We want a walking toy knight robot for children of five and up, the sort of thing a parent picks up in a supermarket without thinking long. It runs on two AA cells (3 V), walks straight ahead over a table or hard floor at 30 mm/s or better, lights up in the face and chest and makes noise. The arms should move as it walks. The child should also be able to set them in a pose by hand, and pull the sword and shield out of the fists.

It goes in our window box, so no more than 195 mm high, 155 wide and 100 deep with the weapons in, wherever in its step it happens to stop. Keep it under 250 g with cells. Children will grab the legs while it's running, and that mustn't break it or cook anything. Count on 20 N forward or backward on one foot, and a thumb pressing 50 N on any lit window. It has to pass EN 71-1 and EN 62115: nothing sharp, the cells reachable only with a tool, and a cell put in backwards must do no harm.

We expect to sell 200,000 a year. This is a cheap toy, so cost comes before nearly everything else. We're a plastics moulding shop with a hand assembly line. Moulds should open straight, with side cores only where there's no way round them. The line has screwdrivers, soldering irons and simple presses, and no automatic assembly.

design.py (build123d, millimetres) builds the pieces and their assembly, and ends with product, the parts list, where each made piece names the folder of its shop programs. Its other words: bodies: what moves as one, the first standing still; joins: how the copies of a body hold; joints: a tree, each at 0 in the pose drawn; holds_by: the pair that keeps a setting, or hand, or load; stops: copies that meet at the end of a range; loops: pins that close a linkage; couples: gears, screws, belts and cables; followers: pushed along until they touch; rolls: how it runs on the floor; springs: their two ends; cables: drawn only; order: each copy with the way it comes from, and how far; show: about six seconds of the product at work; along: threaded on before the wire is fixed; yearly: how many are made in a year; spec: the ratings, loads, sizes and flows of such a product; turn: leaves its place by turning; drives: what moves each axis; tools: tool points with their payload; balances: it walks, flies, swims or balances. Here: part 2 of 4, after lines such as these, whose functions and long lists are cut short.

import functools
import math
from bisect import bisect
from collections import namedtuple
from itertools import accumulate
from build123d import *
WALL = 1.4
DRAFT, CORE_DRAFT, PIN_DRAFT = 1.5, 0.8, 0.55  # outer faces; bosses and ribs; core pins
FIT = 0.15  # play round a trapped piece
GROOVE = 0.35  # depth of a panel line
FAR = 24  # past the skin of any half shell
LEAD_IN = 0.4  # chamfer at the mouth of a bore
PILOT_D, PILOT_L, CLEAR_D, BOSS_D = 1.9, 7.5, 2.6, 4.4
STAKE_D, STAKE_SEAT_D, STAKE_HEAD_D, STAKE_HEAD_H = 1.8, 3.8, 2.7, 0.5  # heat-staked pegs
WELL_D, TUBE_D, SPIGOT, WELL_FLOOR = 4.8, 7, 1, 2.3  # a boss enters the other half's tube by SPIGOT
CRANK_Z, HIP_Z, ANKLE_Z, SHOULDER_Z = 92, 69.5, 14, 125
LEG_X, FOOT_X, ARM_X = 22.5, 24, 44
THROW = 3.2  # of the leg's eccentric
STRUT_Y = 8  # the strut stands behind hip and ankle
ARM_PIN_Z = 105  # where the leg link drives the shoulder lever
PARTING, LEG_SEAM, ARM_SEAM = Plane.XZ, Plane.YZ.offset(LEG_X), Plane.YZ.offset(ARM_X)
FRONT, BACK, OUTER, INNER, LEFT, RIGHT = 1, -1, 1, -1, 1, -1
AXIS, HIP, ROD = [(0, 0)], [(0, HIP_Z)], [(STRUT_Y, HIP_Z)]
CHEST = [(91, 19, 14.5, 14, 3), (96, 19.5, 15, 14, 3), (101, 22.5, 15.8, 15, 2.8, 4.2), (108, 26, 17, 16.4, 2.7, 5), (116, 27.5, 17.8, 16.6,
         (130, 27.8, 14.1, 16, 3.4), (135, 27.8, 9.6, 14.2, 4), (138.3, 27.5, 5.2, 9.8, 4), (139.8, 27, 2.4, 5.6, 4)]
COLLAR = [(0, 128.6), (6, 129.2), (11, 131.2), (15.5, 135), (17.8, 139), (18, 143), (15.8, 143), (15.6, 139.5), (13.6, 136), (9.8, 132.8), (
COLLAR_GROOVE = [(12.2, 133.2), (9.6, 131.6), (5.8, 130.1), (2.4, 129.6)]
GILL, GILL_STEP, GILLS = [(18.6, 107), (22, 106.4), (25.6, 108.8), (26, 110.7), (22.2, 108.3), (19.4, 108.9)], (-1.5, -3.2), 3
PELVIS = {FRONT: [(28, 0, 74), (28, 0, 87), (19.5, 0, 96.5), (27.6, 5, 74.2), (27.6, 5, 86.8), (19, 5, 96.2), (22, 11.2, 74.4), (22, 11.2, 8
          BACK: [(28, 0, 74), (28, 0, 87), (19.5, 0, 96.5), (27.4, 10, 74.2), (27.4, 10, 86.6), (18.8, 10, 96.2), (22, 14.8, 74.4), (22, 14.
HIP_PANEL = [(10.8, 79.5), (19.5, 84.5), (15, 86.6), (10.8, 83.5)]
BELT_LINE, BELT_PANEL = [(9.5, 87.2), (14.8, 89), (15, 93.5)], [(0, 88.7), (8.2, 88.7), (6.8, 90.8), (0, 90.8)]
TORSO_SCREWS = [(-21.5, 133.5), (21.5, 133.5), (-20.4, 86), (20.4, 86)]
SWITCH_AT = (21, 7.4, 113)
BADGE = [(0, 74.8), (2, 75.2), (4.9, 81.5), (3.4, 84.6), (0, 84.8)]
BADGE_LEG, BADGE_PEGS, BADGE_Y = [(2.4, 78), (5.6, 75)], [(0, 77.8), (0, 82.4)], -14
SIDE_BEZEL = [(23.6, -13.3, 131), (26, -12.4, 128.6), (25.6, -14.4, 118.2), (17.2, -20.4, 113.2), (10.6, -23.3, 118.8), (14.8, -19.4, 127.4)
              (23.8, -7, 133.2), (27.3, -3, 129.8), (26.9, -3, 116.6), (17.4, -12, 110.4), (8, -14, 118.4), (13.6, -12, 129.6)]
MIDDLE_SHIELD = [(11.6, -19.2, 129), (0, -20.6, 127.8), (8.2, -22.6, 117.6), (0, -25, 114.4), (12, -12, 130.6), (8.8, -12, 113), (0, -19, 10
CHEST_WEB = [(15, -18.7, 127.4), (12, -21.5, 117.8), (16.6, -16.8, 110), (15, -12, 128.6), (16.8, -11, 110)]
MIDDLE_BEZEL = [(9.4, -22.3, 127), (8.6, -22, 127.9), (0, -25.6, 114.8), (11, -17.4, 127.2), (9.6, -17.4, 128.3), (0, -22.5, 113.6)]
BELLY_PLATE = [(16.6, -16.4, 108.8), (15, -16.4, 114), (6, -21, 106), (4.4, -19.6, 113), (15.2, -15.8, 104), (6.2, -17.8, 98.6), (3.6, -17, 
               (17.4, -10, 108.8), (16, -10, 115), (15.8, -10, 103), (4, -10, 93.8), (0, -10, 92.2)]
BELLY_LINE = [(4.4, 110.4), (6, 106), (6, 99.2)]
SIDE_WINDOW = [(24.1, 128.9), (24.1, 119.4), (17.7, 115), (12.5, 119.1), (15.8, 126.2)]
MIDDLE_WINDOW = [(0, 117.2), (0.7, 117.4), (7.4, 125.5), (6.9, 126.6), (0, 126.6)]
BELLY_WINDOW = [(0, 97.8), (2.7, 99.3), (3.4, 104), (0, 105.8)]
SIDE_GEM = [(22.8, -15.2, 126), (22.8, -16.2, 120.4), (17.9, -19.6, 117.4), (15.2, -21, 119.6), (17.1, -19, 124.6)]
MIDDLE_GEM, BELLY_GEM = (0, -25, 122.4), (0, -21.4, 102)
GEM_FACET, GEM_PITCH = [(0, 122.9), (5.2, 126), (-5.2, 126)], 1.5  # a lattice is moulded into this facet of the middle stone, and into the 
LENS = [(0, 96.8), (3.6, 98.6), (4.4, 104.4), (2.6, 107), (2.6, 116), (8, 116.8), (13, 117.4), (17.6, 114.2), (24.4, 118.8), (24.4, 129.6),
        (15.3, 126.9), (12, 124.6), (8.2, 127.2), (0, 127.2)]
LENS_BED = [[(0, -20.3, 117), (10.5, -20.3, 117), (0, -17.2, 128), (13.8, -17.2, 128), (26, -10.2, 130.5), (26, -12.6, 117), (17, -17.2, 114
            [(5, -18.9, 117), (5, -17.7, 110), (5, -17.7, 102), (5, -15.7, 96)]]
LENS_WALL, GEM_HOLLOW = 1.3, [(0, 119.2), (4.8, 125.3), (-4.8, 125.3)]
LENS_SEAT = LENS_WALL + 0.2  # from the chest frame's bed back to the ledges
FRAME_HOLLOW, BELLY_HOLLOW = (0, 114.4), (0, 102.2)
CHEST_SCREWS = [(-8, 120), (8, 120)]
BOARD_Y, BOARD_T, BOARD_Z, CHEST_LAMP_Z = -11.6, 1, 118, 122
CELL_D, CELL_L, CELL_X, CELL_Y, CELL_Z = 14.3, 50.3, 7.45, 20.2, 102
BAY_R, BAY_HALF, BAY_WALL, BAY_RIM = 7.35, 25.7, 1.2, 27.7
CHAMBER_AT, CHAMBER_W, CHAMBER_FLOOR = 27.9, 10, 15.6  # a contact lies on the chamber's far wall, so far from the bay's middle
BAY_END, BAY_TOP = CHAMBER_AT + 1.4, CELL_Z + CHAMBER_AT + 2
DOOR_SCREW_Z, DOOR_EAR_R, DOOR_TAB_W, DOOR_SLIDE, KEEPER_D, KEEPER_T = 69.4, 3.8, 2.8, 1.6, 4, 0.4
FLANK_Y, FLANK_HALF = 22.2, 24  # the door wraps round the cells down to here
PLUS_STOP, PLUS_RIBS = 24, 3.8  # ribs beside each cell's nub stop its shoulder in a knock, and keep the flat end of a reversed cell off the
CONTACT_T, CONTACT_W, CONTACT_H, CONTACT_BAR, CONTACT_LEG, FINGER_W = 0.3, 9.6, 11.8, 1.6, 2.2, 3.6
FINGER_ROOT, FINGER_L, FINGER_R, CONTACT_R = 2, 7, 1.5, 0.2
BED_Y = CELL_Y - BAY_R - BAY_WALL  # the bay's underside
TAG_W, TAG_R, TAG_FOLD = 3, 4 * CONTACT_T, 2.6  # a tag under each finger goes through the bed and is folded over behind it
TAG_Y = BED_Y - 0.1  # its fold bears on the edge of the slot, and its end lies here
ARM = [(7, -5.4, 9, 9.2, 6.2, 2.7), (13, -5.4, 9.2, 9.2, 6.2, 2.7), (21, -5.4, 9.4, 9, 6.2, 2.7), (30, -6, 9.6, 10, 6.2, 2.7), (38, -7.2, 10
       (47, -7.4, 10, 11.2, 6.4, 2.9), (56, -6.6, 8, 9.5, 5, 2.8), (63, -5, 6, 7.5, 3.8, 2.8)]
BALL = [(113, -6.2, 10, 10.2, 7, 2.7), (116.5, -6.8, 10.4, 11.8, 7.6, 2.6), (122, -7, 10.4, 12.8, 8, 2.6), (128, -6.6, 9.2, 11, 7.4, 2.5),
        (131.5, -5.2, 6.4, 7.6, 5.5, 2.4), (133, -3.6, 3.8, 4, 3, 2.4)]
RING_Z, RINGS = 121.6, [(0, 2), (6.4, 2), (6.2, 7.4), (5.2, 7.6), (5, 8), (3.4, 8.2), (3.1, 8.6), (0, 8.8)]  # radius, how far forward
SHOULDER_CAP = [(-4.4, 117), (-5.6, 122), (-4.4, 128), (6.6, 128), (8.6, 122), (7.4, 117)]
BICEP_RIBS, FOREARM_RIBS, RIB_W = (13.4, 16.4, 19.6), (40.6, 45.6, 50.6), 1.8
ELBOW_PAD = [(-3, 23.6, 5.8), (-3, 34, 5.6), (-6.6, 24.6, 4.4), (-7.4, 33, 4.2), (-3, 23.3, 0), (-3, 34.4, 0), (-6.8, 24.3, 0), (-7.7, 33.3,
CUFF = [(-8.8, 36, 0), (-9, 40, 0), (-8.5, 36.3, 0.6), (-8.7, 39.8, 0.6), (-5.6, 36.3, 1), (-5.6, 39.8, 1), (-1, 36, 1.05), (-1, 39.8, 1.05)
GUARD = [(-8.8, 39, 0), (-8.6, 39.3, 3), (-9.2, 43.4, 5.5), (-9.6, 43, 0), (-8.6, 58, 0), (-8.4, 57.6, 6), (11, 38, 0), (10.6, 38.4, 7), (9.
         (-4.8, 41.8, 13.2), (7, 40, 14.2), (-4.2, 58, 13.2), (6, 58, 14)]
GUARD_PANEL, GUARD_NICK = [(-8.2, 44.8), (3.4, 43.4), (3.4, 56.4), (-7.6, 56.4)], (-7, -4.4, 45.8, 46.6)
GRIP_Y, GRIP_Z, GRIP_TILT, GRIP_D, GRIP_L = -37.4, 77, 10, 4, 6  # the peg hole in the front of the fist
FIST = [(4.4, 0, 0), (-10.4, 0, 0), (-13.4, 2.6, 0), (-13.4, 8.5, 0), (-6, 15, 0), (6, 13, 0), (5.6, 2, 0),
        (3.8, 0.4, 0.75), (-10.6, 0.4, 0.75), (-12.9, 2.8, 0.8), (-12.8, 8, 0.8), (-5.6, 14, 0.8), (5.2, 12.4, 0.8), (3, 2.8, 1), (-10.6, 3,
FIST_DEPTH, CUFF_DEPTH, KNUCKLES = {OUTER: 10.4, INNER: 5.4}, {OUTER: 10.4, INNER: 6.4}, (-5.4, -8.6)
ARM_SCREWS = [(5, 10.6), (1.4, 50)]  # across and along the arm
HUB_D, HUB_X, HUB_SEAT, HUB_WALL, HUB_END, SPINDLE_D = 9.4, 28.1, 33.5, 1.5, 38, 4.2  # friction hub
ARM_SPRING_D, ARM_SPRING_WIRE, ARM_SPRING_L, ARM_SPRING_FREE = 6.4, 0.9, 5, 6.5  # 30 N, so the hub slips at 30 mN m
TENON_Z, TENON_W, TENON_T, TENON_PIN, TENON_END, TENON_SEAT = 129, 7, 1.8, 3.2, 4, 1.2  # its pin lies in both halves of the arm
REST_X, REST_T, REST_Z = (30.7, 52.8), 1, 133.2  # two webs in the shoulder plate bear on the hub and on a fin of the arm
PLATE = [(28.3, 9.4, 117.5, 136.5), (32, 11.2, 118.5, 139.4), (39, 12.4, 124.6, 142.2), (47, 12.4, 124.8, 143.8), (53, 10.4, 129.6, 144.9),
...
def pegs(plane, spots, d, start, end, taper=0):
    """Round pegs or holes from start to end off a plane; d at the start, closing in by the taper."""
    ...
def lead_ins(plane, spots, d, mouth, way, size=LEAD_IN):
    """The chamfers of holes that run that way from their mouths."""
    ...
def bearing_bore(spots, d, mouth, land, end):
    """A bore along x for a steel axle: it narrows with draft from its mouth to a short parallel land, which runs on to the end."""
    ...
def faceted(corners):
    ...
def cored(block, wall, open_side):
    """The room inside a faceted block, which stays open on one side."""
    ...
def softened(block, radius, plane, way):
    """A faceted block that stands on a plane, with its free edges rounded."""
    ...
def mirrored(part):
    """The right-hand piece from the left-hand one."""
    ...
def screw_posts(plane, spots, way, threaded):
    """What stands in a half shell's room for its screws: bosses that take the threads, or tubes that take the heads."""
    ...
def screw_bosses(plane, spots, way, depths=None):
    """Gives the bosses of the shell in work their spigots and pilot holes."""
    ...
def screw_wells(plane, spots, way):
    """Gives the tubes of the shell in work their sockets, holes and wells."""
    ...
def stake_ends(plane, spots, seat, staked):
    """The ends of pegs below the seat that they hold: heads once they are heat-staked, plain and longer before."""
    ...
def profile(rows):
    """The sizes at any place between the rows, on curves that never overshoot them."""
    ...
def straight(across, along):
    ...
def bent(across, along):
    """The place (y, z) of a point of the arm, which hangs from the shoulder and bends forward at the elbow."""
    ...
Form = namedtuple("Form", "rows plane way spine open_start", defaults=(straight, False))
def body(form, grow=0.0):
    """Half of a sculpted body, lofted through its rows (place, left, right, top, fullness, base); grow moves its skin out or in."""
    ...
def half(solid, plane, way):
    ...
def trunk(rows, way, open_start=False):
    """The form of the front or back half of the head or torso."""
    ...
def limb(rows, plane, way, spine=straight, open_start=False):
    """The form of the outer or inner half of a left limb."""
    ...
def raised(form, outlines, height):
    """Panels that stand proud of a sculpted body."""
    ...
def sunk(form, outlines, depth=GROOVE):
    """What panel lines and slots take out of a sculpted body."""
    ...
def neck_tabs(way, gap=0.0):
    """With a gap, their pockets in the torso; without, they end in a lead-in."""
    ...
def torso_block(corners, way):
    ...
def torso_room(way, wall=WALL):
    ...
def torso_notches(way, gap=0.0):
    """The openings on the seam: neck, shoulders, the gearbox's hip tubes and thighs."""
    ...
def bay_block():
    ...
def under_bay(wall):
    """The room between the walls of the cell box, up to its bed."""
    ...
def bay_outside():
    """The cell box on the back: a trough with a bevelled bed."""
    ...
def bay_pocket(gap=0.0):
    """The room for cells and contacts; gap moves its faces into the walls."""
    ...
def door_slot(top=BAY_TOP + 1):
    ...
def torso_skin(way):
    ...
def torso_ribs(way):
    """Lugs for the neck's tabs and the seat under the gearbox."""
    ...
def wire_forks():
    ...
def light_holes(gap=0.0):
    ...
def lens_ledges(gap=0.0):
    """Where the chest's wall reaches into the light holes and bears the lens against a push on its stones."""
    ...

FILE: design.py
def make_torso_front():
    form, (x, y, z) = trunk(CHEST, FRONT), SWITCH_AT
    with BuildPart() as saddle:  # holds the gearbox against the cell box
        add(prism(PARTING, [frame(-10.6, 10.6, 105.8, 106.9)], 6, FAR, -CORE_DRAFT))
        add(prism(PARTING, [frame(-BOX_OUT - 0.05, BOX_OUT + 0.05, 100, 110)], BOX_Y + 0.05, 0, -CORE_DRAFT), mode=Mode.SUBTRACT)
    stop = prism(PARTING, [frame(x + 1, x + 2.1, z - 3, z + 3)], 0.05 - y, FAR, -CORE_DRAFT)  # holds the switch in its pocket
    with BuildPart() as room:
        add(torso_room(FRONT))
        add(screw_posts(PARTING, TORSO_SCREWS, FRONT, True), mode=Mode.SUBTRACT)
        add(torso_ribs(FRONT), mode=Mode.SUBTRACT)
        add([saddle.part, stop, wire_forks()], mode=Mode.SUBTRACT)
        add(pegs(PARTING, CHEST_SCREWS, TUBE_D, BOARD_T - BOARD_Y, FAR, -CORE_DRAFT), mode=Mode.SUBTRACT)
    with BuildPart() as torso:
        add(torso_skin(FRONT))
        add(raised(form, pair(*([(u + k * GILL_STEP[0], v + k * GILL_STEP[1]) for u, v in GILL] for k in range(GILLS))), 1.1))
        pelvis = torso_block(PELVIS[FRONT], FRONT)
        add(prism(PARTING, pair(stroke(COLLAR_GROOVE)), 10, FAR) - body(form, 0.9), mode=Mode.SUBTRACT)
        add((prism(PARTING, [*pair(HIP_PANEL), whole(BELT_PANEL)], 5, FAR) & pelvis.translate((0, -0.6, 0))).solids())
        add((prism(PARTING, pair(stroke(BELT_LINE)), 5, FAR) - pelvis.translate((0, GROOVE, 0)) - body(form, -GROOVE)).solids(), mode=Mode.SUBTRACT)
        add(room.part, mode=Mode.SUBTRACT)
        add(half(stop, PARTING.offset(1), BACK))
        add(torso_notches(FRONT), mode=Mode.SUBTRACT)
        add(neck_tabs(FRONT, FIT), mode=Mode.SUBTRACT)
        add(light_holes() - (lens_ledges() & lens_bed(LENS_SEAT)), mode=Mode.SUBTRACT)
        add(pegs(PARTING, CHEST_SCREWS, BOSS_D + 2 * FIT, 5, FAR, -CORE_DRAFT), mode=Mode.SUBTRACT)
        add(pegs(PARTING, BADGE_PEGS, 2, 11.5, FAR), mode=Mode.SUBTRACT)
        screw_bosses(PARTING, TORSO_SCREWS, FRONT, (8.5, 8.5, 11, 11))
    return torso.part


def switch_outlines():
    """Of the switch's pocket, and of the slot for its lever."""
    x, _, z = SWITCH_AT
    return grown(frame(x - SWITCH_W / 2, x + SWITCH_W / 2, z - SWITCH_L / 2, z + SWITCH_L / 2), 0.1), frame(x - 1.1, x + 1.1, z - 2.3, z + 2.3)


def make_torso_back():
    """With the cell box and the switch's pocket."""
    y, (switch, lever_slot) = SWITCH_AT[1], switch_outlines()
    with BuildPart() as saddle:  # holds the gearbox down and in the middle
        add(prism(PARTING, [frame(-12.8, 12.8, BOX_TOP + 0.25, BOX_TOP + 1.35)], -2, -FAR, -CORE_DRAFT))
        add(motor_shape(BOX_WALL + 0.15, BOX_TOP - 2, BOX_TOP + 4), mode=Mode.SUBTRACT)
    with BuildPart() as room:
        add(torso_room(BACK))
        add(under_bay(BAY_WALL + 0.1))
        add(bay_outside(), mode=Mode.SUBTRACT)
        add(screw_posts(PARTING, TORSO_SCREWS, BACK, False), mode=Mode.SUBTRACT)
        add(torso_ribs(BACK), mode=Mode.SUBTRACT)
        add(saddle.part, mode=Mode.SUBTRACT)
        add(prism(PARTING, [grown(switch, 1.1)], -y - 1.6, -FAR, -CORE_DRAFT), mode=Mode.SUBTRACT)
    with BuildPart() as torso:
        add(torso_skin(BACK))
        add(bay_block())
        add(pegs(PARTING, [(0, DOOR_SCREW_Z)], BOSS_D, WALL - BAY_RIM, -8, -CORE_DRAFT))
        add(prism(PARTING, [frame(-0.6, 0.6, DOOR_SCREW_Z, CELL_Z - BAY_END + 0.6)], WALL + 0.5 - BAY_RIM, -8, -CORE_DRAFT))
        add(room.part, mode=Mode.SUBTRACT)
        add(prism(PARTING, [frame(-6, 6, BAY_TOP - DOOR_SLIDE, BAY_TOP - 0.1)], 0.5 - BAY_RIM, -BAY_RIM - WALL))  # lip over the door's tab
        add(bay_pocket(), mode=Mode.SUBTRACT)
        add(prism(PARTING, [frame(-20, 20, CELL_Z - FLANK_HALF - 0.4, CELL_Z + FLANK_HALF + 0.4)], 0.1 - FLANK_Y, -FAR - 10, -PIN_DRAFT), mode=Mode.SUBTRACT)
        for end in (1, -1):
            ribs = [frame(x - 0.55, x + 0.55, *sorted((CELL_Z + end * PLUS_STOP, CELL_Z + end * (BAY_HALF + 0.6)))) for x in (end * CELL_X - PLUS_RIBS, end * CELL_X + PLUS_RIBS)]
            add(prism(PARTING, ribs, BAY_R + 0.2 - CELL_Y, 3 - BAY_RIM, PIN_DRAFT))
        add(door_slot(), mode=Mode.SUBTRACT)
        tags = pair(*(frame(CELL_X - TAG_W / 2 - 0.2, CELL_X + TAG_W / 2 + 0.2, *sorted((CELL_Z + end * (CHAMBER_AT - 1), CELL_Z + end * CHAMBER_AT))) for end in (1, -1)))
        add(prism(PARTING, tags, -CHAMBER_FLOOR, 0.2 - BED_Y, -CORE_DRAFT), mode=Mode.SUBTRACT)
        add(pegs(PARTING, [(0, DOOR_SCREW_Z)], PILOT_D, WALL - BAY_RIM, -14, PIN_DRAFT), mode=Mode.SUBTRACT)
        add(prism(PARTING, [switch], -y - SWITCH_H, -y, -CORE_DRAFT), mode=Mode.SUBTRACT)
        add(prism(PARTING, [lever_slot], -y, -FAR, -DRAFT), mode=Mode.SUBTRACT)
        add(torso_notches(BACK), mode=Mode.SUBTRACT)
        add(neck_tabs(BACK, FIT), mode=Mode.SUBTRACT)
        screw_wells(PARTING, TORSO_SCREWS, BACK)
    return torso.part


def door_flanks(grow, half_length):
    """The round back of the cells, so much larger than the door's inner face."""
    with BuildPart() as flanks:
        with BuildSketch(Plane.XY.offset(CELL_Z)):
            with Locations((0, CELL_Y)):
                SlotCenterToCenter(2 * CELL_X, 2 * (BAY_RIM - CELL_Y + grow))
        extrude(amount=half_length, both=True)
        split(bisect_by=PARTING.offset(-FLANK_Y), keep=Keep.BOTTOM)
    return flanks.part


def make_battery_door():
    wide, top, bottom = CELL_X + BAY_R + BAY_WALL, BAY_TOP - DOOR_SLIDE - FIT, CELL_Z - BAY_END + 0.3
    with BuildPart() as door:
        with BuildSketch(PARTING.offset(-BAY_RIM)):
            with Locations((0, (top + bottom) / 2)):
                RectangleRounded(2 * wide, top - bottom, 2)
        extrude(amount=-WALL)
        chamfer(door.faces().sort_by(Axis.Y)[-1].edges(), 0.6)
        add(prism(PARTING, [frame(-20, 20, CELL_Z - FLANK_HALF, CELL_Z + FLANK_HALF)], -FLANK_Y, -FAR - 10), mode=Mode.SUBTRACT)
        add(door_flanks(WALL, FLANK_HALF) - door_flanks(0, FLANK_HALF + 1))
        add(prism(PARTING, [frame(-DOOR_TAB_W / 2, DOOR_TAB_W / 2, top - 3, top + DOOR_SLIDE)], WALL - BAY_RIM, -BAY_RIM))
        for end, depth in ((DOOR_SCREW_Z + 2.9, WALL), (bottom + 1.5, -WALL)):  # ear for the screw: a floor below the box's rim, and a wall round the head
            with BuildSketch(PARTING.offset(-BAY_RIM)):
                with Locations((0, DOOR_SCREW_Z)):
                    Circle(DOOR_EAR_R)
                Polygon(*whole([(0, DOOR_SCREW_Z - 2), (DOOR_EAR_R - 0.6, DOOR_SCREW_Z - 2), (DOOR_EAR_R + 4.4, bottom + 1.5), (0, bottom + 1.5)]), align=None)
                Polygon(*frame(-20, 20, 0, end), align=None, mode=Mode.INTERSECT)
            extrude(amount=depth)
        add(pegs(PARTING, [(0, DOOR_SCREW_Z)], WELL_D, -BAY_RIM, -FAR - 10), mode=Mode.SUBTRACT)
        add(pegs(PARTING, [(0, DOOR_SCREW_Z)], CLEAR_D, -FAR, -FAR - 10), mode=Mode.SUBTRACT)
        add(pegs(PARTING, [(0, DOOR_SCREW_Z)], KEEPER_D + RUN, -FAR, WALL - KEEPER_T - BAY_RIM), mode=Mode.SUBTRACT)
        add(prism(PARTING, [frame(-5, 5, z, z + 1) for z in (80, 82.5, 85)], GROOVE - BAY_RIM - WALL, -FAR - 10), mode=Mode.SUBTRACT)  # thumb grip
    return door.part


def lens_bed(back=0.0):
    """The faceted bed between chest frame and lens, so much further back."""
    with BuildPart() as bed:
        for corners in LENS_BED:
            ConvexPolyhedron(twin([*((x, y + back, z) for x, y, z in corners), *((x, -2, z) for x, y, z in corners)]))
    return bed.part


def chest_windows(gap, taper):
    """The four windows, so much larger at the back."""
    return [prism(PARTING, [grown(points, gap)], 8, 28, taper) for points in (*pair(SIDE_WINDOW), whole(MIDDLE_WINDOW), whole(BELLY_WINDOW))]


def lens_pocket(gap, back):
    return prism(PARTING, [grown(whole(LENS), gap)], 6, 28, CORE_DRAFT) & lens_bed(back)


def make_chest_frame():
    belly = faceted(twin(BELLY_PLATE))
    with BuildPart() as plate:
        add(belly)
        add((prism(PARTING, pair(stroke(BELLY_LINE, 0.5)), 10, 30) - belly.translate((0, GROOVE, 0))).solids(), mode=Mode.SUBTRACT)
        ConvexPolyhedron(twin(CHEST_WEB))
        ConvexPolyhedron(twin(MIDDLE_SHIELD))
        ConvexPolyhedron(twin(MIDDLE_BEZEL))
        ConvexPolyhedron(SIDE_BEZEL)
        ConvexPolyhedron([(-x, y, z) for x, y, z in SIDE_BEZEL])
        add(lens_pocket(0.25, 0), mode=Mode.SUBTRACT)
        add(chest_windows(-0.05, -PIN_DRAFT), mode=Mode.SUBTRACT)
        add(prism(PARTING, [grown(whole([*COLLAR[:4], (0, 136)]), 0.05)], 10, 30, -CORE_DRAFT), mode=Mode.SUBTRACT)
        add(body(trunk(CHEST, FRONT)).translate((0, -0.05, 0)), mode=Mode.SUBTRACT)
        split(bisect_by=PARTING.offset(10), keep=Keep.TOP)
        add(pegs(PARTING, [FRAME_HOLLOW], 2.8, 16, 22.4, 2), mode=Mode.SUBTRACT)
        add([boss & lens_bed(-0.4) for boss in pegs(PARTING, CHEST_SCREWS, BOSS_D, BOARD_T - BOARD_Y + 0.1, FAR, -CORE_DRAFT)])
        add(pegs(PARTING, CHEST_SCREWS, PILOT_D, 12, 20.1, PIN_DRAFT), mode=Mode.SUBTRACT)
    return plate.part


def chest_gems():
    """The four faceted stones, as blocks that reach back into the chest."""
    side = [*SIDE_GEM, *((x, -20.9 + 0.6 * (x - 13) + 0.16 * (z - 119), z) for x, z in SIDE_WINDOW)]
    middle = [MIDDLE_GEM, *((x, -23.8 + 0.27 * (z - 117), z) for x, z in whole(MIDDLE_WINDOW))]
    belly = [BELLY_GEM, *((x, -19.8 + 0.4 * max(104 - z, 0), z) for x, z in whole(BELLY_WINDOW))]
    return [faceted([*top, *((x, -5, z) for x, y, z in top)]) for top in (side, [(-x, y, z) for x, y, z in side], middle, belly)]


def gem_hollows(gap, wall):
    """The coring behind the side stones, and the room for the lamp in the middle one."""
    outlines = [*pair(grown(SIDE_WINDOW, -1.6)), GEM_HOLLOW]
    return [prism(PARTING, [grown(points, gap)], 9, 28, CORE_DRAFT) & gem.translate((0, wall, 0)) for points, gem in zip(outlines, chest_gems())]


def gem_lattice(outline):
    """Crossed grooves within an outline."""
    with BuildSketch(PARTING.offset(10)) as grooves:
        with Locations(tuple(sum(values) / len(outline) for values in zip(*outline))):
            for angle in (40, -40):
                with Locations(Rot(0, 0, angle)):
                    with GridLocations(0, GEM_PITCH, 1, 7):
                        Rectangle(16, 0.4)
        Polygon(*outline, align=None, mode=Mode.INTERSECT)
    return extrude(grooves.sketch, 20, dir=(0, -1, 0), mode=Mode.PRIVATE)


def make_chest_lens():
    with BuildPart() as lens:
        add(lens_pocket(0.1, 0.1))
        for gem, window in zip(chest_gems(), chest_windows(0, PIN_DRAFT)):
            add(window & gem)
        for gem, outline in zip(chest_gems(), [*pair(grown([(x, z) for x, _, z in SIDE_GEM], -0.3)), GEM_FACET]):
            add((gem_lattice(outline) - gem.translate((0, 0.25, 0))).solids(), mode=Mode.SUBTRACT)
        add(lens_bed(0.1 + LENS_WALL), mode=Mode.SUBTRACT)
        add([*gem_hollows(0, 2), *pegs(PARTING, [BELLY_HOLLOW], 3.2, 15, 19, 3)], mode=Mode.SUBTRACT)
        add(pegs(PARTING, CHEST_SCREWS, BOSS_D + 0.6, 10, 30), mode=Mode.SUBTRACT)
    return lens.part


def make_badge():
    face = PARTING.offset(-BADGE_Y)
    with BuildPart() as badge:
        add(prism(face, [whole(BADGE)], 0, 1.5, 20))
        add(prism(face, pair(stroke(BADGE_LEG, 1.3)), 0, 1))
        ConvexPolyhedron([(0, BADGE_Y - 2.3, 80.6), (-2.8, BADGE_Y - 1.4, 82.4), (2.8, BADGE_Y - 1.4, 82.4), (0, BADGE_Y - 1.4, 77)])
        add(pegs(face, BADGE_PEGS, 1.9, 0, -2))
    return badge.part


def finger_bend():
    """The angle in degrees at which a contact's finger just reaches the end of its cell."""
    rise, angle = CHAMBER_AT - CELL_L / 2, 0.3
    for _ in range(20):
        angle = math.asin((rise - (FINGER_R + CONTACT_T) + FINGER_R * math.cos(angle)) / FINGER_L)
    return math.degrees(angle)


def tag_length(folded):
    """How far a tag runs straight on from its plate."""
    straight = CHAMBER_FLOOR - TAG_Y - TAG_R
    return straight if folded else straight + math.pi / 2 * (TAG_R + CONTACT_T / 2) + TAG_FOLD


def contact(middles, folded):
    """A plate that slides into the end of the bay, with a spring finger and a tag for each cell."""
    angle, root, end = math.radians(finger_bend()), -FINGER_ROOT, -CONTACT_H - tag_length(folded)
    with BuildPart() as plate:
        with BuildSketch() as flat:
            Polygon(*frame(middles[0] - CONTACT_W / 2, middles[-1] + CONTACT_W / 2, -CONTACT_H, 0), align=None)
            for x in middles:
                Polygon(*frame(x - TAG_W / 2, x + TAG_W / 2, end, -CONTACT_H), align=None)
                Polygon(*frame(x - CONTACT_W / 2 + CONTACT_LEG, x + CONTACT_W / 2 - CONTACT_LEG, CONTACT_BAR - CONTACT_H, -CONTACT_BAR), align=None, mode=Mode.SUBTRACT)
                Polygon(*frame(x - FINGER_W / 2, x + FINGER_W / 2, root, -CONTACT_BAR), align=None)
            fillet([v for v in flat.vertices() if -CONTACT_H - 0.1 < v.Y < -0.1 and abs(v.Y - root) > 0.1], CONTACT_R)
        extrude(amount=CONTACT_T)
        for x in middles * folded:
            with BuildSketch(Plane.YZ.offset(x)):
                with Locations((end, TAG_R + CONTACT_T)):
                    Circle(TAG_R + CONTACT_T)
                    Circle(TAG_R, mode=Mode.SUBTRACT)
                    Rectangle(4, 4, align=(Align.MAX, Align.MAX), mode=Mode.INTERSECT)
                Polygon(*frame(end - TAG_R - CONTACT_T, end - TAG_R, TAG_R + CONTACT_T, TAG_R + CONTACT_T + TAG_FOLD), align=None)
            extrude(amount=TAG_W / 2, both=True)
        for x in middles:
            with BuildSketch(Plane.YZ.offset(x)):
                with BuildLine():
                    ends = []
                    for radius in (FINGER_R, FINGER_R + CONTACT_T):
                        bend = CenterArc((root, FINGER_R + CONTACT_T), radius, -90, -finger_bend())
                        ends.append((bend @ 0, PolarLine(bend @ 1, FINGER_L, direction=(-math.cos(angle), math.sin(angle))) @ 1))
                    for a, b in zip(*ends):
                        Line(a, b)
                make_face()
            extrude(amount=FINGER_W / 2, both=True)
    return plate.part


def make_cell_terminal(folded=True):
    return contact([0], folded)


def make_cell_bridge(folded=True):
    return contact([-CELL_X, CELL_X], folded)


# ======== Arms
GRIP = Plane((ARM_X, GRIP_Y, GRIP_Z), x_dir=(1, 0, 0), z_dir=Vector(0, -1, 0).rotate(Axis.X, GRIP_TILT))
ARM_SCREW_SPOTS = [bent(across, along) for across, along in ARM_SCREWS]
PLATE_FORM = Form(tuple((x, -deep, deep, top, 2.2, rim) for x, deep, rim, top in PLATE), Plane((0, 0, 0), x_dir=(0, -1, 0), z_dir=(0, 0, 1)), 1, straight, True)
SPIKE_BAR = Plane((ARM_X - 1.7, 0, SPIKE_BAR_Z), x_dir=Vector(1, 0, 0).rotate(Axis.Y, -SPIKE_BAR_SLOPE), z_dir=Vector(0, 0, 1).rotate(Axis.Y, -SPIKE_BAR_SLOPE))


def arm_block(corners, way, depth=1.0):
    return faceted([(ARM_X + way * out * depth, *bent(across, along)) for across, along, out in corners])


def fist(way):
    return faceted([GRIP.from_local_coords((way * share * FIST_DEPTH[way], up, -back)) for up, back, share in FIST])

def arm_room(way, wall=WALL):
    with BuildPart() as room:
        add(body(limb(ARM, ARM_SEAM, way, bent), -wall))
        add(body(limb(BALL, ARM_SEAM, way), -wall))
        add(cored(fist(way), wall, (-way, 0, 0)))
        if way == OUTER:
            add(cored(arm_block(GUARD, way), wall + 0.1, (-way, 0, 0)))
    return room.part


def grip_hole():
    return pegs(GRIP, [(0, 0)], GRIP_D, 1, -GRIP_L - 0.5)


def tenon_slot():
    return prism(ARM_SEAM, [frame(-TENON_W / 2 - 0.15, TENON_W / 2 + 0.15, TENON_Z, 140)], 1, -TENON_T - 0.1)


def spring_pocket(gap=0.0):
    return pegs(Plane.YZ, [(0, SHOULDER_Z)], ARM_SPRING_D + 0.6 + gap, HUB_SEAT + HUB_WALL - gap, ARM_X, -CORE_DRAFT)


def arm_half(way, posts, details):
    with BuildPart() as room:
        add(arm_room(way))
        add(posts, mode=Mode.SUBTRACT)
        socket = [tuple(GRIP.from_local_coords((0, up, -back)))[1:] for up, back in frame(-3.2, 6, GRIP_L - 2, GRIP_L - 0.6)]  # a rib that grips the peg's end
        add(prism(ARM_SEAM, [socket], -way, way * FAR, -CORE_DRAFT), mode=Mode.SUBTRACT)
    with BuildPart() as rings:
        with BuildSketch(Plane.YZ.offset(ARM_X)):
            Polygon(*((-forward, RING_Z + radius) for radius, forward in RINGS), align=None)
        revolve(axis=Axis((ARM_X, 0, RING_Z), (0, -way, 0)), revolution_arc=-180)
    with BuildPart() as arm:
        add(body(limb(ARM, ARM_SEAM, way, bent)))
        add(body(limb(BALL, ARM_SEAM, way)))
        add(rings.part)
        add(softened(fist(way), 1.2, ARM_SEAM, way))
        add(arm_block(ELBOW_PAD, way, 1 if way == OUTER else 0.2))
        add(arm_block(CUFF, way, CUFF_DEPTH[way]))
        for detail in details:
            add(detail)
        fingers = [[tuple(GRIP.from_local_coords((0, v, -back)))[1:] for v, back in ((up - 0.8, -0.5), (up, 0.85), (up + 0.8, -0.5))] for up in KNUCKLES]
        add(prism(ARM_SEAM, fingers, -way, way * 12, -PIN_DRAFT), mode=Mode.SUBTRACT)
        add(room.part, mode=Mode.SUBTRACT)
        add(grip_hole(), mode=Mode.SUBTRACT)
    return arm.part


@functools.cache
def make_left_outer_arm():
    tenon, guard = [(0, TENON_Z)], arm_block(GUARD, OUTER)
    panel = prism(ARM_SEAM, [[bent(*point) for point in GUARD_PANEL]], 3, FAR, CORE_DRAFT) & guard.translate((0.7, 0, 0))
    panel -= prism(ARM_SEAM, [[bent(*point) for point in frame(*GUARD_NICK)]], 3, FAR) - guard.translate((0.1, 0, 0))
    posts = screw_posts(ARM_SEAM, ARM_SCREW_SPOTS, OUTER, True) + pegs(ARM_SEAM, tenon, TENON_PIN + 0.4, -1, FAR, -CORE_DRAFT)
    posts += prism(ARM_SEAM, [frame(-0.6, 0.6, TENON_Z, 135)], -1, FAR, -PIN_DRAFT).solids()  # ties the pin's post to the roof
    fin = prism(Plane.YZ, [frame(-0.8, 0.8, SHOULDER_Z + 3, REST_Z + 0.08)], ARM_X, REST_X[1] + REST_T + 0.2, PIN_DRAFT)
    with BuildPart() as arm:
        add(arm_half(OUTER, posts, [guard, panel, fin, raised(limb(BALL, ARM_SEAM, OUTER), [SHOULDER_CAP], 0.9)]))
        end = LEAD_IN - TENON_T - 0.1 - TENON_SEAT
        add(pegs(ARM_SEAM, tenon, TENON_PIN, 0.5, end) + pegs(ARM_SEAM, tenon, TENON_PIN, end, end - LEAD_IN, 45))
        screw_bosses(ARM_SEAM, ARM_SCREW_SPOTS, OUTER, (PILOT_L + 1, 12.6))
    return arm.part


@functools.cache
def make_left_inner_arm():
    axis = [(0, SHOULDER_Z)]
    ribs = [[bent(across, along + step) for across, step in frame(-10, -2.4, 0, RIB_W)] for along in BICEP_RIBS]
    ribs += [[bent(across, along + step) for across, step in frame(near, far, 0, 2 * RIB_W)] for along in FOREARM_RIBS for near, far in ((-12, -3.5), (5.5, 14))]
    tenon, face = [(0, TENON_Z)], -TENON_T - 0.1
    saddle = pegs(ARM_SEAM, tenon, TENON_PIN + 2.8, face, -FAR, -CORE_DRAFT)  # over the end of the shoulder plate's pin
    with BuildPart() as arm:
        add(arm_half(INNER, screw_posts(ARM_SEAM, ARM_SCREW_SPOTS, INNER, False) + saddle, [raised(limb(ARM, ARM_SEAM, INNER, bent), ribs, 0.8)]))
        add(pegs(Plane.YZ, axis, HUB_D + 0.3, HUB_END, HUB_X, CORE_DRAFT))
        add(spring_pocket(), mode=Mode.SUBTRACT)
        add(pegs(Plane.YZ, axis, SHOULDER_D - 0.02, HUB_SEAT, HUB_X - 1, -0.6), mode=Mode.SUBTRACT)
        add(pegs(Plane.YZ, axis, SPINDLE_D + PLAY, HUB_X, ARM_X), mode=Mode.SUBTRACT)
        add(tenon_slot(), mode=Mode.SUBTRACT)
        add(pegs(ARM_SEAM, tenon, TENON_PIN + RUN, 0, face - TENON_SEAT - 0.2), mode=Mode.SUBTRACT)
        screw_wells(ARM_SEAM, ARM_SCREW_SPOTS, INNER)
    return arm.part


def make_right_outer_arm():
    return mirrored(make_left_outer_arm())


def make_right_inner_arm():
    return mirrored(make_left_inner_arm())


def under_plate(lift=0.0):
    """All that lies below the rim of the shoulder plate."""
    sizes = profile(PLATE)
    with BuildPart() as below:
        with BuildSketch(PARTING):
            with BuildLine():
                rim = Spline(*((x, sizes(x)[2] + lift) for x in range(26, 66, 2)))
                Polyline(rim @ 1, (90, (rim @ 1).Y), (90, 80), (0, 80), (0, (rim @ 0).Y), rim @ 0)
            make_face()
        extrude(amount=2 * FAR, both=True)
    return below.part


def plate_panel(points, corners):
    """The outline of a step of the shoulder plate: so many corners, then a sweep."""
    with BuildSketch(PARTING) as panel:
        with BuildLine():
            Polyline(points[-1], *points[:corners])
            Spline(*points[corners - 1:])
        make_face()
    return panel.sketch


def spike_feet():
    return [(x, 0) for (x, _), _ in SPIKES]


def make_shoulder_plate():
    """One piece for both sides."""
    tenon_x = ARM_X - TENON_T / 2 - 0.05
    with BuildPart() as collars:  # the spike bar bears on them
        add(pegs(Plane.XY, spike_feet(), SPIKE_D + 1.8, SPIKE_Z, 147, -CORE_DRAFT))
        split(bisect_by=SPIKE_BAR, keep=Keep.TOP)
    with BuildPart() as webs:
        for x, z in zip(REST_X, (SHOULDER_Z + 1.5, REST_Z + 0.1)):
            add(prism(Plane.XY, [frame(x, x + REST_T, -FAR, FAR)], z, 150, -PIN_DRAFT))
        add(pegs(Plane.YZ, [(0, SHOULDER_Z)], HUB_D + 0.35, HUB_X, HUB_END), mode=Mode.SUBTRACT)
    with BuildPart() as room:
        add(body(PLATE_FORM, -WALL))
        add(collars.part, mode=Mode.SUBTRACT)
        add(webs.part, mode=Mode.SUBTRACT)
    with BuildPart() as plate:
        add(body(PLATE_FORM))
        for inner, sweep, height in PLATE_STEPS:
            panel = plate_panel([*inner, *sweep], len(inner))
            seam = plate_panel(grown([*inner, *sweep], 0.5), len(inner)) - panel
            add(extrude(seam, FAR, both=True, mode=Mode.PRIVATE) - body(PLATE_FORM, height - 0.7), mode=Mode.SUBTRACT)
            add(extrude(panel, FAR, both=True, mode=Mode.PRIVATE) & body(PLATE_FORM, height))
        add(prism(PARTING, [stroke(PLATE_LINE, 0.5)], -FAR, FAR) - body(PLATE_FORM, 0.55), mode=Mode.SUBTRACT)
        add(prism(PARTING, [stroke(PLATE_DIMPLE, 0.9)], -FAR, FAR) - body(PLATE_FORM, -GROOVE), mode=Mode.SUBTRACT)
        add([prism(PARTING, [PLATE_SLOT], way * 4.6, way * FAR) for way in (FRONT, BACK)], mode=Mode.SUBTRACT)
        add(room.part, mode=Mode.SUBTRACT)
        add(under_plate(), mode=Mode.SUBTRACT)
        add(prism(Plane.XY, [frame(tenon_x - TENON_T / 2 + 0.1, tenon_x + TENON_T / 2 - 0.1, -TENON_W / 2, TENON_W / 2)], TENON_Z - TENON_END, 142, -0.6))
        add(pegs(Plane.YZ, [(0, TENON_Z)], TENON_PIN + 0.1, ARM_X - 3, ARM_X + 1), mode=Mode.SUBTRACT)
        add(pegs(Plane.XY, spike_feet(), SPIKE_D, SPIKE_Z, 150, PIN_DRAFT), mode=Mode.SUBTRACT)
    return plate.part


def make_spike_pair():
    with BuildPart() as spikes:
        for (x, z), (tip_x, tip_z) in SPIKES:
            add(pegs(Plane.XY, [(x, 0)], SPIKE_D - RUN, SPIKE_Z, z + 0.6, PIN_DRAFT))
            for u, v, radius in ((x, z + 0.6, SPIKE_D / 2 - 0.2), (tip_x, tip_z - 0.1, 0.6)):
                with BuildSketch(Plane.XY.offset(v)):
                    with Locations((u, 0)):
                        RegularPolygon(radius, SPIKE_FACETS)
            loft(ruled=True)
            with Locations((tip_x, 0, tip_z - 0.15)):
                Sphere(0.64)
        split(bisect_by=SPIKE_BAR.offset(-0.6), keep=Keep.TOP)
        with BuildSketch(Plane.XY.offset(130), mode=Mode.PRIVATE) as bar:
            with Locations(((SPIKES[0][0][0] + SPIKES[1][0][0]) / 2, 0)):
                SlotCenterToCenter(SPIKES[1][0][0] - SPIKES[0][0][0], SPIKE_D + 2.4)
            with Locations((ARM_X - TENON_T / 2 - 0.05, 0)):
                RectangleRounded(TENON_T + 3.2, TENON_W + 3.2, 1)
                Rectangle(TENON_T + 0.4, TENON_W + 0.6, mode=Mode.SUBTRACT)
        add(extrude(bar.sketch, 20, mode=Mode.PRIVATE) & prism(SPIKE_BAR, [frame(-20, 20, -10, 10)], 0, -1.2))
        for (x, z), _ in SPIKES:
            add(pegs(Plane.XY, [(x, 0)], 3.6, 130, z + 1.5, 3), mode=Mode.SUBTRACT)
    return spikes.part


# ======== Weapons: flat on z = 0, the peg below
def make_sword():
    with BuildPart() as sword:
        with BuildSketch():
            Polygon(*whole(BLADE), align=None)
        extrude(amount=BLADE_T - 1)
        add(prism(Plane.XY, [whole(BLADE)], BLADE_T - 1, BLADE_T, 55))  # blunt bevel
        with BuildSketch(Plane.XY.offset(BLADE_T)):
            SlotOverall(2 * FULLER[1], FULLER[0], rotation=90)
            SlotOverall(2 * FULLER[1] - 1.2, FULLER[0] - 1.2, rotation=90, mode=Mode.SUBTRACT)
        extrude(amount=-GROOVE, mode=Mode.SUBTRACT)
        with BuildSketch() as guard:
            Polygon(*whole(CROSS_GUARD), align=None)
            fillet([v for v in guard.vertices() if abs(v.X) > 12], 2.4)
        extrude(amount=BLADE_T + 0.5)
        Cylinder(POMMEL_D / 2, BLADE_T + 0.5, align=UP)
        add(prism(Plane.XY, pair(stroke(GUARD_LINE, 0.5)), BLADE_T + 0.2, BLADE_T + 1), mode=Mode.SUBTRACT)
        ConvexPolyhedron(twin([(x, y, BLADE_T + rise) for x, y, rise in TIP_RIDGE]))
        for x, y, d in [*SWORD_RIVETS, (0, -0.2, 7)]:
            rise = 0.7 if y > 10 else 1.3
            add(pegs(Plane.XY, [(x, y)], d + 1.2, BLADE_T + rise - 1.1, BLADE_T + 1), mode=Mode.SUBTRACT)  # each dome stands in a ring
            with Locations((x, y, BLADE_T + rise + 0.3 - 0.7 * d)):
                add(half(Solid.make_sphere(0.7 * d), Plane.XY.offset(0.7 * d - rise - 0.8), 1))
        add(prism(Plane.XY, [whole(GUARD_BOSS)], BLADE_T, BLADE_T + 1.7, 25))
        add(prism(Plane.XY, pair(stroke(GUARD_RAY, 1.2)), BLADE_T - 0.6, BLADE_T + 0.9))
        add(pegs(Plane.XY, [SWORD_PEG], GRIP_D + 0.1, 1, -GRIP_L))
        chamfer(sword.edges().group_by(Axis.Z)[0], 0.4)
        add(pegs(Plane.XY, [SWORD_PEG], 2, -GRIP_L, 0.6, PIN_DRAFT), mode=Mode.SUBTRACT)
    return sword.part


def shield_dome(drop=0.0):
    """The shallow cone of the shield's face, so much lower."""
    with BuildPart() as dome:
        with BuildSketch(Plane.XZ):
            Polygon((0, -8), (30, -8), (30, SHIELD_RIM - 0.5 - drop), (6.6, SHIELD_CROWN - drop), (0, SHIELD_CROWN - drop), align=None)
        revolve(axis=Axis.Z)
    return dome.part


def shield_windows(gap=0.0):
    """The four windows between hub, spokes and rim, so much smaller."""
    with BuildPart() as windows:
        with BuildSketch(Plane.XY.offset(-1)) as outline:
            Polygon(*grown(whole(SHIELD_WINDOW), -gap), align=None)
            fillet([v for v in outline.vertices() if v.Y < -11], 9)
            Circle(SHIELD_HUB_D / 2 + gap, mode=Mode.SUBTRACT)
            for points in pair(*SHIELD_SPOKES):
                Polygon(*stroke(points, SPOKE_W + 2 * gap), align=None, mode=Mode.SUBTRACT)
        extrude(amount=10)
    return windows.part


def make_shield_frame(staked=True):
    with BuildPart() as shield:
        with BuildSketch():
            with BuildLine():
                Polyline(*SHIELD)
                ThreePointArc(SHIELD[-1], *SHIELD_FOOT[:2])
                Polyline(*SHIELD_FOOT[1:])
                mirror(about=Plane.YZ)
            make_face()
        extrude(amount=SHIELD_CROWN + 1)
        add(shield_dome(), mode=Mode.INTERSECT)
        add((prism(Plane.XY, [SHIELD_STEPS[0], *pair(SHIELD_STEPS[1])], 0.5, 10) - shield_dome(1)).solids(), mode=Mode.SUBTRACT)
        add(prism(Plane.XY, [grown(whole(SHIELD_LENS), FIT)], -1, 10) & shield_dome(1.7), mode=Mode.SUBTRACT)
        add(shield_windows(), mode=Mode.SUBTRACT)
        add(pegs(Plane.XY, [(0, 0)], SHIELD_EYE_D, 0, 10), mode=Mode.SUBTRACT)
        add(pegs(Plane.XY, SHIELD_PEGS, STAKE_D, 3.8, SHIELD_SEAT))
        add(stake_ends(Plane.XY, SHIELD_PEGS, SHIELD_SEAT, staked))
    return shield.part


def make_shield_lens():
    with BuildPart() as lens:
        add(prism(Plane.XY, [whole(SHIELD_LENS)], -1, 10) & shield_dome(1.75))
        add((shield_windows(0.1) & shield_dome(0.9)).solids())
        rays = [stroke([tuple(Vector(r, 0).rotate(Axis.Z, angle))[:2] for r in (8, 14.4)], 0.5) for angle in SHIELD_RAYS]
        add((prism(Plane.XY, rays, 0, 10) - shield_dome(1.15)).solids(), mode=Mode.SUBTRACT)
        add((prism(Plane.XY, [frame(-0.7, 0.7, 7.4, 14.8), frame(-0.7, 0.7, -15.6, -7.4)], 0, 10) & shield_dome(0.3)).solids())
        with BuildSketch(Plane.XZ):
            with BuildLine():
                eye = SHIELD_EYE_D / 2 - 0.1
                Polyline((eye, SHIELD_CROWN - 1), (eye, 0), (0, 0), (0, SHIELD_CROWN + 0.2))
                RadiusArc((0, SHIELD_CROWN + 0.2), (eye, SHIELD_CROWN - 1), 7.7)
            make_face()
        revolve(axis=Axis.Z)
        add(shield_dome(3), mode=Mode.SUBTRACT)
        add(pegs(Plane.XY, SHIELD_PEGS, STAKE_SEAT_D, SHIELD_SEAT, 2.5))
        add(pegs(Plane.XY, SHIELD_PEGS, STAKE_D + RUN, -1, 10), mode=Mode.SUBTRACT)
        add((pegs(Plane.XY, [SHIELD_PEG], GRIP_D + 0.8, 0, 10, -DRAFT)[0] & shield_dome(2.4)).solids())
        add(pegs(Plane.XY, [SHIELD_PEG], GRIP_D + 0.1, 0, -GRIP_L))
        chamfer(lens.edges().group_by(Axis.Z)[0], 0.4)
        add(pegs(Plane.XY, [SHIELD_PEG], 2, -GRIP_L, 1.6, PIN_DRAFT), mode=Mode.SUBTRACT)
    return lens.part


# ======== Legs
def thigh_form(way):
    return limb(THIGH, LEG_SEAM, way, open_start=True)


def shin_form(way):
    return limb(SHIN, LEG_SEAM, way, open_start=True)


def thigh_opening():
    """Beside the lever, in the top of the thigh; the hip's clip goes in through it."""
    wide = LINK_NECK + 0.1
    return prism(Plane.YZ, [[(-wide, 77), (wide, 77), (wide, 83), (12, 85), (12, 115), (-12, 115), (-12, 85), (-wide, 83)]], LINK_X[1], LEG_X + 1, -CORE_DRAFT)


def crank_slot(x, wall):
    """The way of the eccentric in the link, so much wider."""
    with BuildSketch(Plane.YZ.offset(x)) as outline:
        with Locations((0, CRANK_Z)):
            SlotCenterToCenter(2 * THROW + 0.4, ECCENTRIC_D + PLAY + 2 * wall, rotation=90)
    return outline.sketch


def rod_slot(gap=0.0):
    """The strut rod stands still while the thigh swings past it."""
    with BuildSketch(Plane.YZ.offset(LINK_X[0] - 1)) as outline:
        with Locations(*ROD):
            SlotCenterToCenter(2.6, ROD_D + 0.8 + 2 * gap, rotation=90)
    return extrude(outline.sketch, 4.4, dir=(1, 0, 0), taper=-CORE_DRAFT, mode=Mode.PRIVATE)


def knee_holes():
    """Clears the shin's screw post and takes its peg."""
    return pegs(LEG_SEAM, SHIN_SCREWS[:1], TUBE_D + 0.7, -FAR, FAR) + pegs(LEG_SEAM, [KNEE_PEG], 2.65, -FAR, FAR)


@functools.cache
def make_left_leg_link():
    """The inner half of the thigh, with the lever that the eccentric swings."""
    rim, hub_end = ECCENTRIC_X[0] + 0.2, CLIP_X - 0.15
    with BuildPart() as room:
        add(body(thigh_form(INNER), -WALL))
        add(pegs(LEG_SEAM, THIGH_PEGS, 4.4, 1, -FAR, -CORE_DRAFT), mode=Mode.SUBTRACT)
        ribs = [frame(-12, 0, HIP_Z - 0.5, HIP_Z + 0.5), stroke([*HIP, THIGH_PEGS[1]], 1)]  # brace the hub
        add(prism(Plane.YZ, ribs, hub_end - 0.6, 0, -CORE_DRAFT), mode=Mode.SUBTRACT)
    with BuildPart() as link:
        add(body(thigh_form(INNER)))
        add(sunk(thigh_form(INNER), [frame(-9.5, -8, z - 0.6, z + 0.6) for z in INNER_THIGH_RIBS], 0.45), mode=Mode.SUBTRACT)
        add(room.part, mode=Mode.SUBTRACT)
        with BuildSketch(Plane.YZ.offset(LINK_X[0] - 0.05)):  # lever
            with Locations((0, ARM_PIN_Z + 0.6)):
                SlotCenterToCenter(1.6, ARM_PIN_D + 3.6, rotation=90)
            Polygon(*whole(LINK_WEB), align=None)
            with Locations((0, ARM_PIN_Z + 0.6)):
                SlotCenterToCenter(1.6, ARM_PIN_D + PLAY, rotation=90, mode=Mode.SUBTRACT)
        extrude(amount=LINK_X[1] - LINK_X[0] + 0.05)
        extrude(crank_slot(rim, RING_WALL), LINK_X[1] - rim, dir=(1, 0, 0))  # a cup round the eccentric, whose floor ties its sides together
        extrude(crank_slot(rim, 0), ECCENTRIC_X[1] + 0.2 - rim, dir=(1, 0, 0), mode=Mode.SUBTRACT)
        chamfer(link.faces().sort_by(Axis.X)[0].inner_wires()[0].edges(), LEAD_IN)
        add(thigh_opening(), mode=Mode.SUBTRACT)
        add(pegs(Plane.YZ, HIP, LINK_HUB_D, AXLE_BEARING_X[1] + 0.15, hub_end, PIN_DRAFT))
        add(bearing_bore(HIP, AXLE_D + RUN, LEG_X, LINK_X[1], BOX_OUT) + lead_ins(Plane.YZ, HIP, AXLE_D + RUN, AXLE_BEARING_X[1] + 0.15, 1), mode=Mode.SUBTRACT)
        add(rod_slot(), mode=Mode.SUBTRACT)
        add(pegs(LEG_SEAM, THIGH_PEGS, 1.96, 0, -7), mode=Mode.SUBTRACT)
        add(knee_holes(), mode=Mode.SUBTRACT)
    return link.part


def hip_disc(wall=0.0):
    return pegs(LEG_SEAM, [(0, HIP_DISC_Z)], HIP_DISC_D + 1.8 - 2.2 * wall, 3.6 - wall, 6.6 - wall, 25)


@functools.cache
def make_left_thigh_cover():
    form = thigh_form(OUTER)
    with BuildPart() as room:
        add(body(form, -WALL))
        add(hip_disc(WALL))
        add(pegs(LEG_SEAM, THIGH_PEGS, 3, -1, FAR, -CORE_DRAFT), mode=Mode.SUBTRACT)
        add(pegs(LEG_SEAM, HIP, LINK_HUB_D - 0.4, -1, FAR, -CORE_DRAFT), mode=Mode.SUBTRACT)  # the leg's outer bearing
        add(prism(LEG_SEAM, [frame(STRUT_Y - 2.4, 14, HIP_Z - 6, HIP_Z - 5)], -1, FAR, -CORE_DRAFT), mode=Mode.SUBTRACT)  # backs the strut while its rod enters
    with BuildPart() as cover:
        add(body(form))
        add(sunk(form, [frame(-12, -7.5, z - 0.6, z + 0.6) for z in THIGH_RIBS], 0.45), mode=Mode.SUBTRACT)
        add(hip_disc())
        add(room.part, mode=Mode.SUBTRACT)
        add(pegs(Plane.YZ, HIP, AXLE_D + PLAY, LEG_X, AXLE_L / 2 + 0.4) + lead_ins(LEG_SEAM, HIP, AXLE_D + PLAY, 0, 1), mode=Mode.SUBTRACT)
        add(pegs(LEG_SEAM, THIGH_PEGS, 2, 0.5, -2.5) + pegs(LEG_SEAM, THIGH_PEGS, 2, -2.5, -3, 30))
        add(knee_holes(), mode=Mode.SUBTRACT)
    return cover.part


def shin_ridge(wall=0.0):
    """The bevelled ridge down the front of the shin, which ends in the knee cap."""
    sizes, first, last, sections = profile(SHIN_RIDGE), SHIN_RIDGE[0][0] - wall, SHIN_RIDGE[-1][0] - wall, []
    for z in (first + (last - first) * k / 14 for k in range(15)):
        _, front, outer, inner = sizes(z)
        points = [(LEG_X, front), (LEG_X + outer, front + 0.4), (LEG_X + outer + 2, front + 2.8), (LEG_X + outer + 2.2, -4), (LEG_X, -3),
                  (LEG_X - inner - 2.2, -4), (LEG_X - inner - 2, front + 2.8), (LEG_X - inner, front + 0.4)]
        sections.append(lying(Plane.XY, grown(points, -wall), z))
    return loft(sections, mode=Mode.PRIVATE)


def cowl(wall=0.0):
    """The flared cowl over the foot; with a wall, its room, open below."""
    sections = []
    for y, skirt, wide, shoulder, deck in COWL:
        low = SKIRT_Z - 3 * bool(wall)
        foot = skirt + (skirt - wide) * (SKIRT_Z - low) / (shoulder - SKIRT_Z) - 1.1 * wall
        side = [(foot, low), (wide - 0.7 * wall, shoulder - wall), (wide - 3.5 - 0.3 * wall, (shoulder + 2 * deck) / 3 - wall)]
        sections.append(lying(PARTING, [*((FOOT_X + u, z) for u, z in side), (LEG_X, deck - wall), *((FOOT_X - u, z) for u, z in side[::-1])], -y))
    with BuildPart() as flare:
        loft(sections)
        for way in (OUTER, INNER):  # front, brow and back fall away from the seam
            for point, normal in (((COWL_FRONT, 0), (-1, 0)), ((COWL_FRONT, 16.8), (-0.72, 0.69)), ((COWL_BACK, 12), (0.99, 0.12))):
                split(bisect_by=Plane((LEG_X, *point), z_dir=(way * 0.035, *normal)).offset(-wall), keep=Keep.BOTTOM)
    return flare.part


def skirt(y):
    """The height of the cowl's lower edge."""
    return SKIRT_Z + SKIRT_RISE * (COWL_BACK + 2 - y) / (COWL_BACK + 2 - COWL_FRONT)


def shin_room(way, wall=WALL):
    with BuildPart() as room:
        add(body(shin_form(way), -wall))
        for solid in (shin_ridge(wall), cowl(wall)):
            add(half(solid, LEG_SEAM.offset(-way * 0.05), way))
    return room.part


def shin_notches(way):
    """The openings on the seam: thigh, panel and the arches over toe and heel."""
    return [body(thigh_form(way), 0.1).translate((-way * 0.05, 0, 0)), prism(PARTING, [SHIN_PANEL], 11, FAR),
            prism(PARTING, [[(LEG_X, ARCH[0][1] + 0.3), *((FOOT_X + u, z) for u, z in ARCH), *((FOOT_X - u, z) for u, z in ARCH[::-1])]], -30, 30)]


def shin_half(way, details):
    form, ankle = shin_form(way), [(0, ANKLE_Z)]
    cheek = FOOT_X + way * (CHEEK_IN + CHEEK_T + 0.3)
    with BuildPart() as room:
        add(shin_room(way))
        props = [frame(front := profile(SHIN_RIDGE)(z)[1] + 3.3, front + 1.6, z - 0.7, z + 0.7) for z in PANEL_PROPS]
        add(prism(LEG_SEAM, props, way * 2, way * FAR, -CORE_DRAFT), mode=Mode.SUBTRACT)  # keep the panel from falling in
        y, z = KNEE_PEG
        braces = [frame(y - 3.6, y + 5, z - 0.5, z + 0.5), frame(y - 0.5, y + 0.5, z - 2.8, z + 5)]
        add(prism(LEG_SEAM, braces, way * 3, way * FAR, -CORE_DRAFT), mode=Mode.SUBTRACT)  # brace the knee's peg and bear on the thigh
        top = THIGH[0][0] - 0.1
        seat = [frame(KNEE_SEAT_Y, FAR, top - KNEE_SEAT_T, top), frame(KNEE_SEAT_Y, KNEE_SEAT_Y + KNEE_SEAT_T, top - KNEE_SEAT_H, top)]
        add(prism(LEG_SEAM, seat, -way * 0.1, way * FAR, -CORE_DRAFT), mode=Mode.SUBTRACT)  # a ledge on a rib keeps the knee from folding about its peg
    with BuildPart() as shin:
        add(body(form))
        for detail in details:
            add(detail)
        add(sunk(form, [stroke(points) for points in SHIN_LINES] + [KNEE_NOTCH] * (way == INNER)), mode=Mode.SUBTRACT)
        for solid in (shin_ridge(), cowl()):
            add(half(solid, LEG_SEAM, way))
        rim = prism(LEG_SEAM, [frame(COWL_BAND_Y, COWL_BAND_Y + 2.4, SKIRT_Z + 1, 22)], 0, way * FAR, CORE_DRAFT) & cowl().translate((way * 0.6, 0, 0.5))
        add(rim.solids())
        band = [stroke([(y, skirt(y) + 1.7) for y in (-19, COWL_BAND_Y - 1)])] + [frame(*COWL_SLOT)] * (way == OUTER)
        add((prism(LEG_SEAM, band, way * 8, way * FAR) - cowl().translate((-way * GROOVE, 0, 0))).solids(), mode=Mode.SUBTRACT)
        add(room.part, mode=Mode.SUBTRACT)
        for notch in shin_notches(way):
            add(notch, mode=Mode.SUBTRACT)
        add(prism(LEG_SEAM, [[(-30, 0), (30, 0), (30, skirt(30)), (-30, skirt(-30))]], -way, way * FAR), mode=Mode.SUBTRACT)
        inside = shin_room(way, WALL / 2)
        posts = screw_posts(LEG_SEAM, SHIN_SCREWS, way, way == OUTER) + pegs(Plane.YZ, ankle, 5, cheek, LEG_X + way * FAR, -CORE_DRAFT)
        posts += pegs(LEG_SEAM, [KNEE_PEG], 2.45, way * (1.5 if way == OUTER else 5), way * FAR, -CORE_DRAFT)
        for post in posts:
            add(half(post, LEG_SEAM, way) & inside)
        add(pegs(Plane.YZ, ankle, ANKLE_PIN_D + RUN, cheek, FOOT_X + way * (ANKLE_PIN_L + PIN_ROOM) / 2), mode=Mode.SUBTRACT)
        add(lead_ins(Plane.YZ, ankle, ANKLE_PIN_D + RUN, cheek, way), mode=Mode.SUBTRACT)
        add(prism(LEG_SEAM, [SHIN_VENT], way * 6, way * FAR, -CORE_DRAFT), mode=Mode.SUBTRACT)
    return shin.part


@functools.cache
def make_left_outer_shin():
    form = shin_form(OUTER)
    studs = [frame(y, y + 2, SKIRT_Z + 3, SKIRT_Z + 5.4) for y in COWL_STUDS] + [frame(-12, -10, SKIRT_Z + 3, SKIRT_Z + 8)]
    with BuildPart() as shin:
        add(shin_half(OUTER, [pegs(LEG_SEAM, [CALF_DISC[0]], CALF_DISC[1], 6, FAR)[0] & body(form, 0.9)]))
        add((prism(LEG_SEAM, studs, 12, FAR) & cowl().translate((0.6, 0, 0)) - cowl(WALL / 2)).solids())
        screw_bosses(LEG_SEAM, SHIN_SCREWS, OUTER, (PILOT_L, 13))
    return shin.part


@functools.cache
def make_left_inner_shin():
    with BuildPart() as shin:
        add(shin_half(INNER, [pegs(LEG_SEAM, SHIN_SCREWS[:1], KNEE_EAR_D, -6, -FAR, CORE_DRAFT)[0] & body(shin_form(INNER), 0.9)]))
        screw_wells(LEG_SEAM, SHIN_SCREWS, INNER)
    return shin.part


@functools.cache
def make_left_shin_panel():
    with BuildPart() as panel:
        add(prism(PARTING, [grown(SHIN_PANEL, -0.1)], 8, FAR) & shin_ridge(0.25))
        add(prism(PARTING, [grown(SHIN_PANEL, 0.7)], 8, FAR) & shin_ridge(WALL + 0.1))
        add(prism(PARTING, [grown(SHIN_PANEL, -1.5)], 8, FAR) & shin_ridge().translate((0, -0.2, 0)))
        add(prism(PARTING, [stroke(points, 0.5) for points in PANEL_LINES], 10.5, FAR) - shin_ridge().translate((0, 0.1, 0)), mode=Mode.SUBTRACT)
        add(shin_ridge().translate((0, 2.8, 0)), mode=Mode.SUBTRACT)
    return panel.part


def make_right_leg_link():
    return mirrored(make_left_leg_link())


def make_right_thigh_cover():
    return mirrored(make_left_thigh_cover())


def make_right_outer_shin():
    return mirrored(make_left_outer_shin())


def make_right_inner_shin():
    return mirrored(make_left_inner_shin())


def make_right_shin_panel():
    return mirrored(make_left_shin_panel())

# ======== Feet: the same on both sides, level, about x = 0
def footprint(points, inset, z):
    """The foot's outline: square at toe and heel, curved along the sides."""
    side = [(x - inset, y + inset * ((k == 0) - (k == len(points) - 1))) for k, (x, y) in enumerate(points)]
    with BuildSketch(Plane.XY.offset(z)) as outline:
        with BuildLine():
            Spline(*side)
            Spline(*((-x, y) for x, y in side))
            for x, y in (side[0], side[-1]):
                Line((-x, y), (x, y))
        make_face()
    return outline.sketch


def foot_room(wall=WALL):
    share = (INSTEP_Z - wall - SOLE_Z) / (INSTEP_Z - SOLE_Z)
    top = [(x + (u - x) * share, y + (v - y) * share) for (x, y), (u, v) in zip(FOOT_BOTTOM, FOOT_TOP)]
    with BuildPart() as room:
        loft([footprint(FOOT_BOTTOM, 1.1 * wall, SOLE_Z - 0.05), footprint(top, 1.1 * wall, INSTEP_Z - wall)], ruled=True)
        add(cored(faceted(twin([*SPINE, *((x + 0.1, y, 4) for x, y, z in SPINE if z < INSTEP_Z)])), wall, (0, 0, -1)))
    return room.part


def cheek_holes(end):
    """The ankle pin runs in the first; the strut's knurled pin is pressed into the second."""
    return [pegs(Plane.YZ, [(y, ANKLE_Z)], d, -CHEEK_IN - CHEEK_T - 0.2, end)[0] for y, d in ((0, ANKLE_PIN_D + RUN), (STRUT_Y, PIN_D - 0.03))]


def pawl_pivot(wheel_y):
    return wheel_y + PAWL_PIVOT[0], WHEEL_Z + PAWL_PIVOT[1]


def cradles():
    """For each wheel's axle and each pawl's pins: y, z, where the cradle begins beside the middle, and the length of its slot."""
    return [cradle for y in WHEELS_Y.values() for cradle in ((y, WHEEL_Z, (WHEEL_W + 0.4) / 2, PIN_L + PIN_ROOM), (*pawl_pivot(y), (PAWL_W + 0.4) / 2, PAWL_PIN_L + 0.4))]
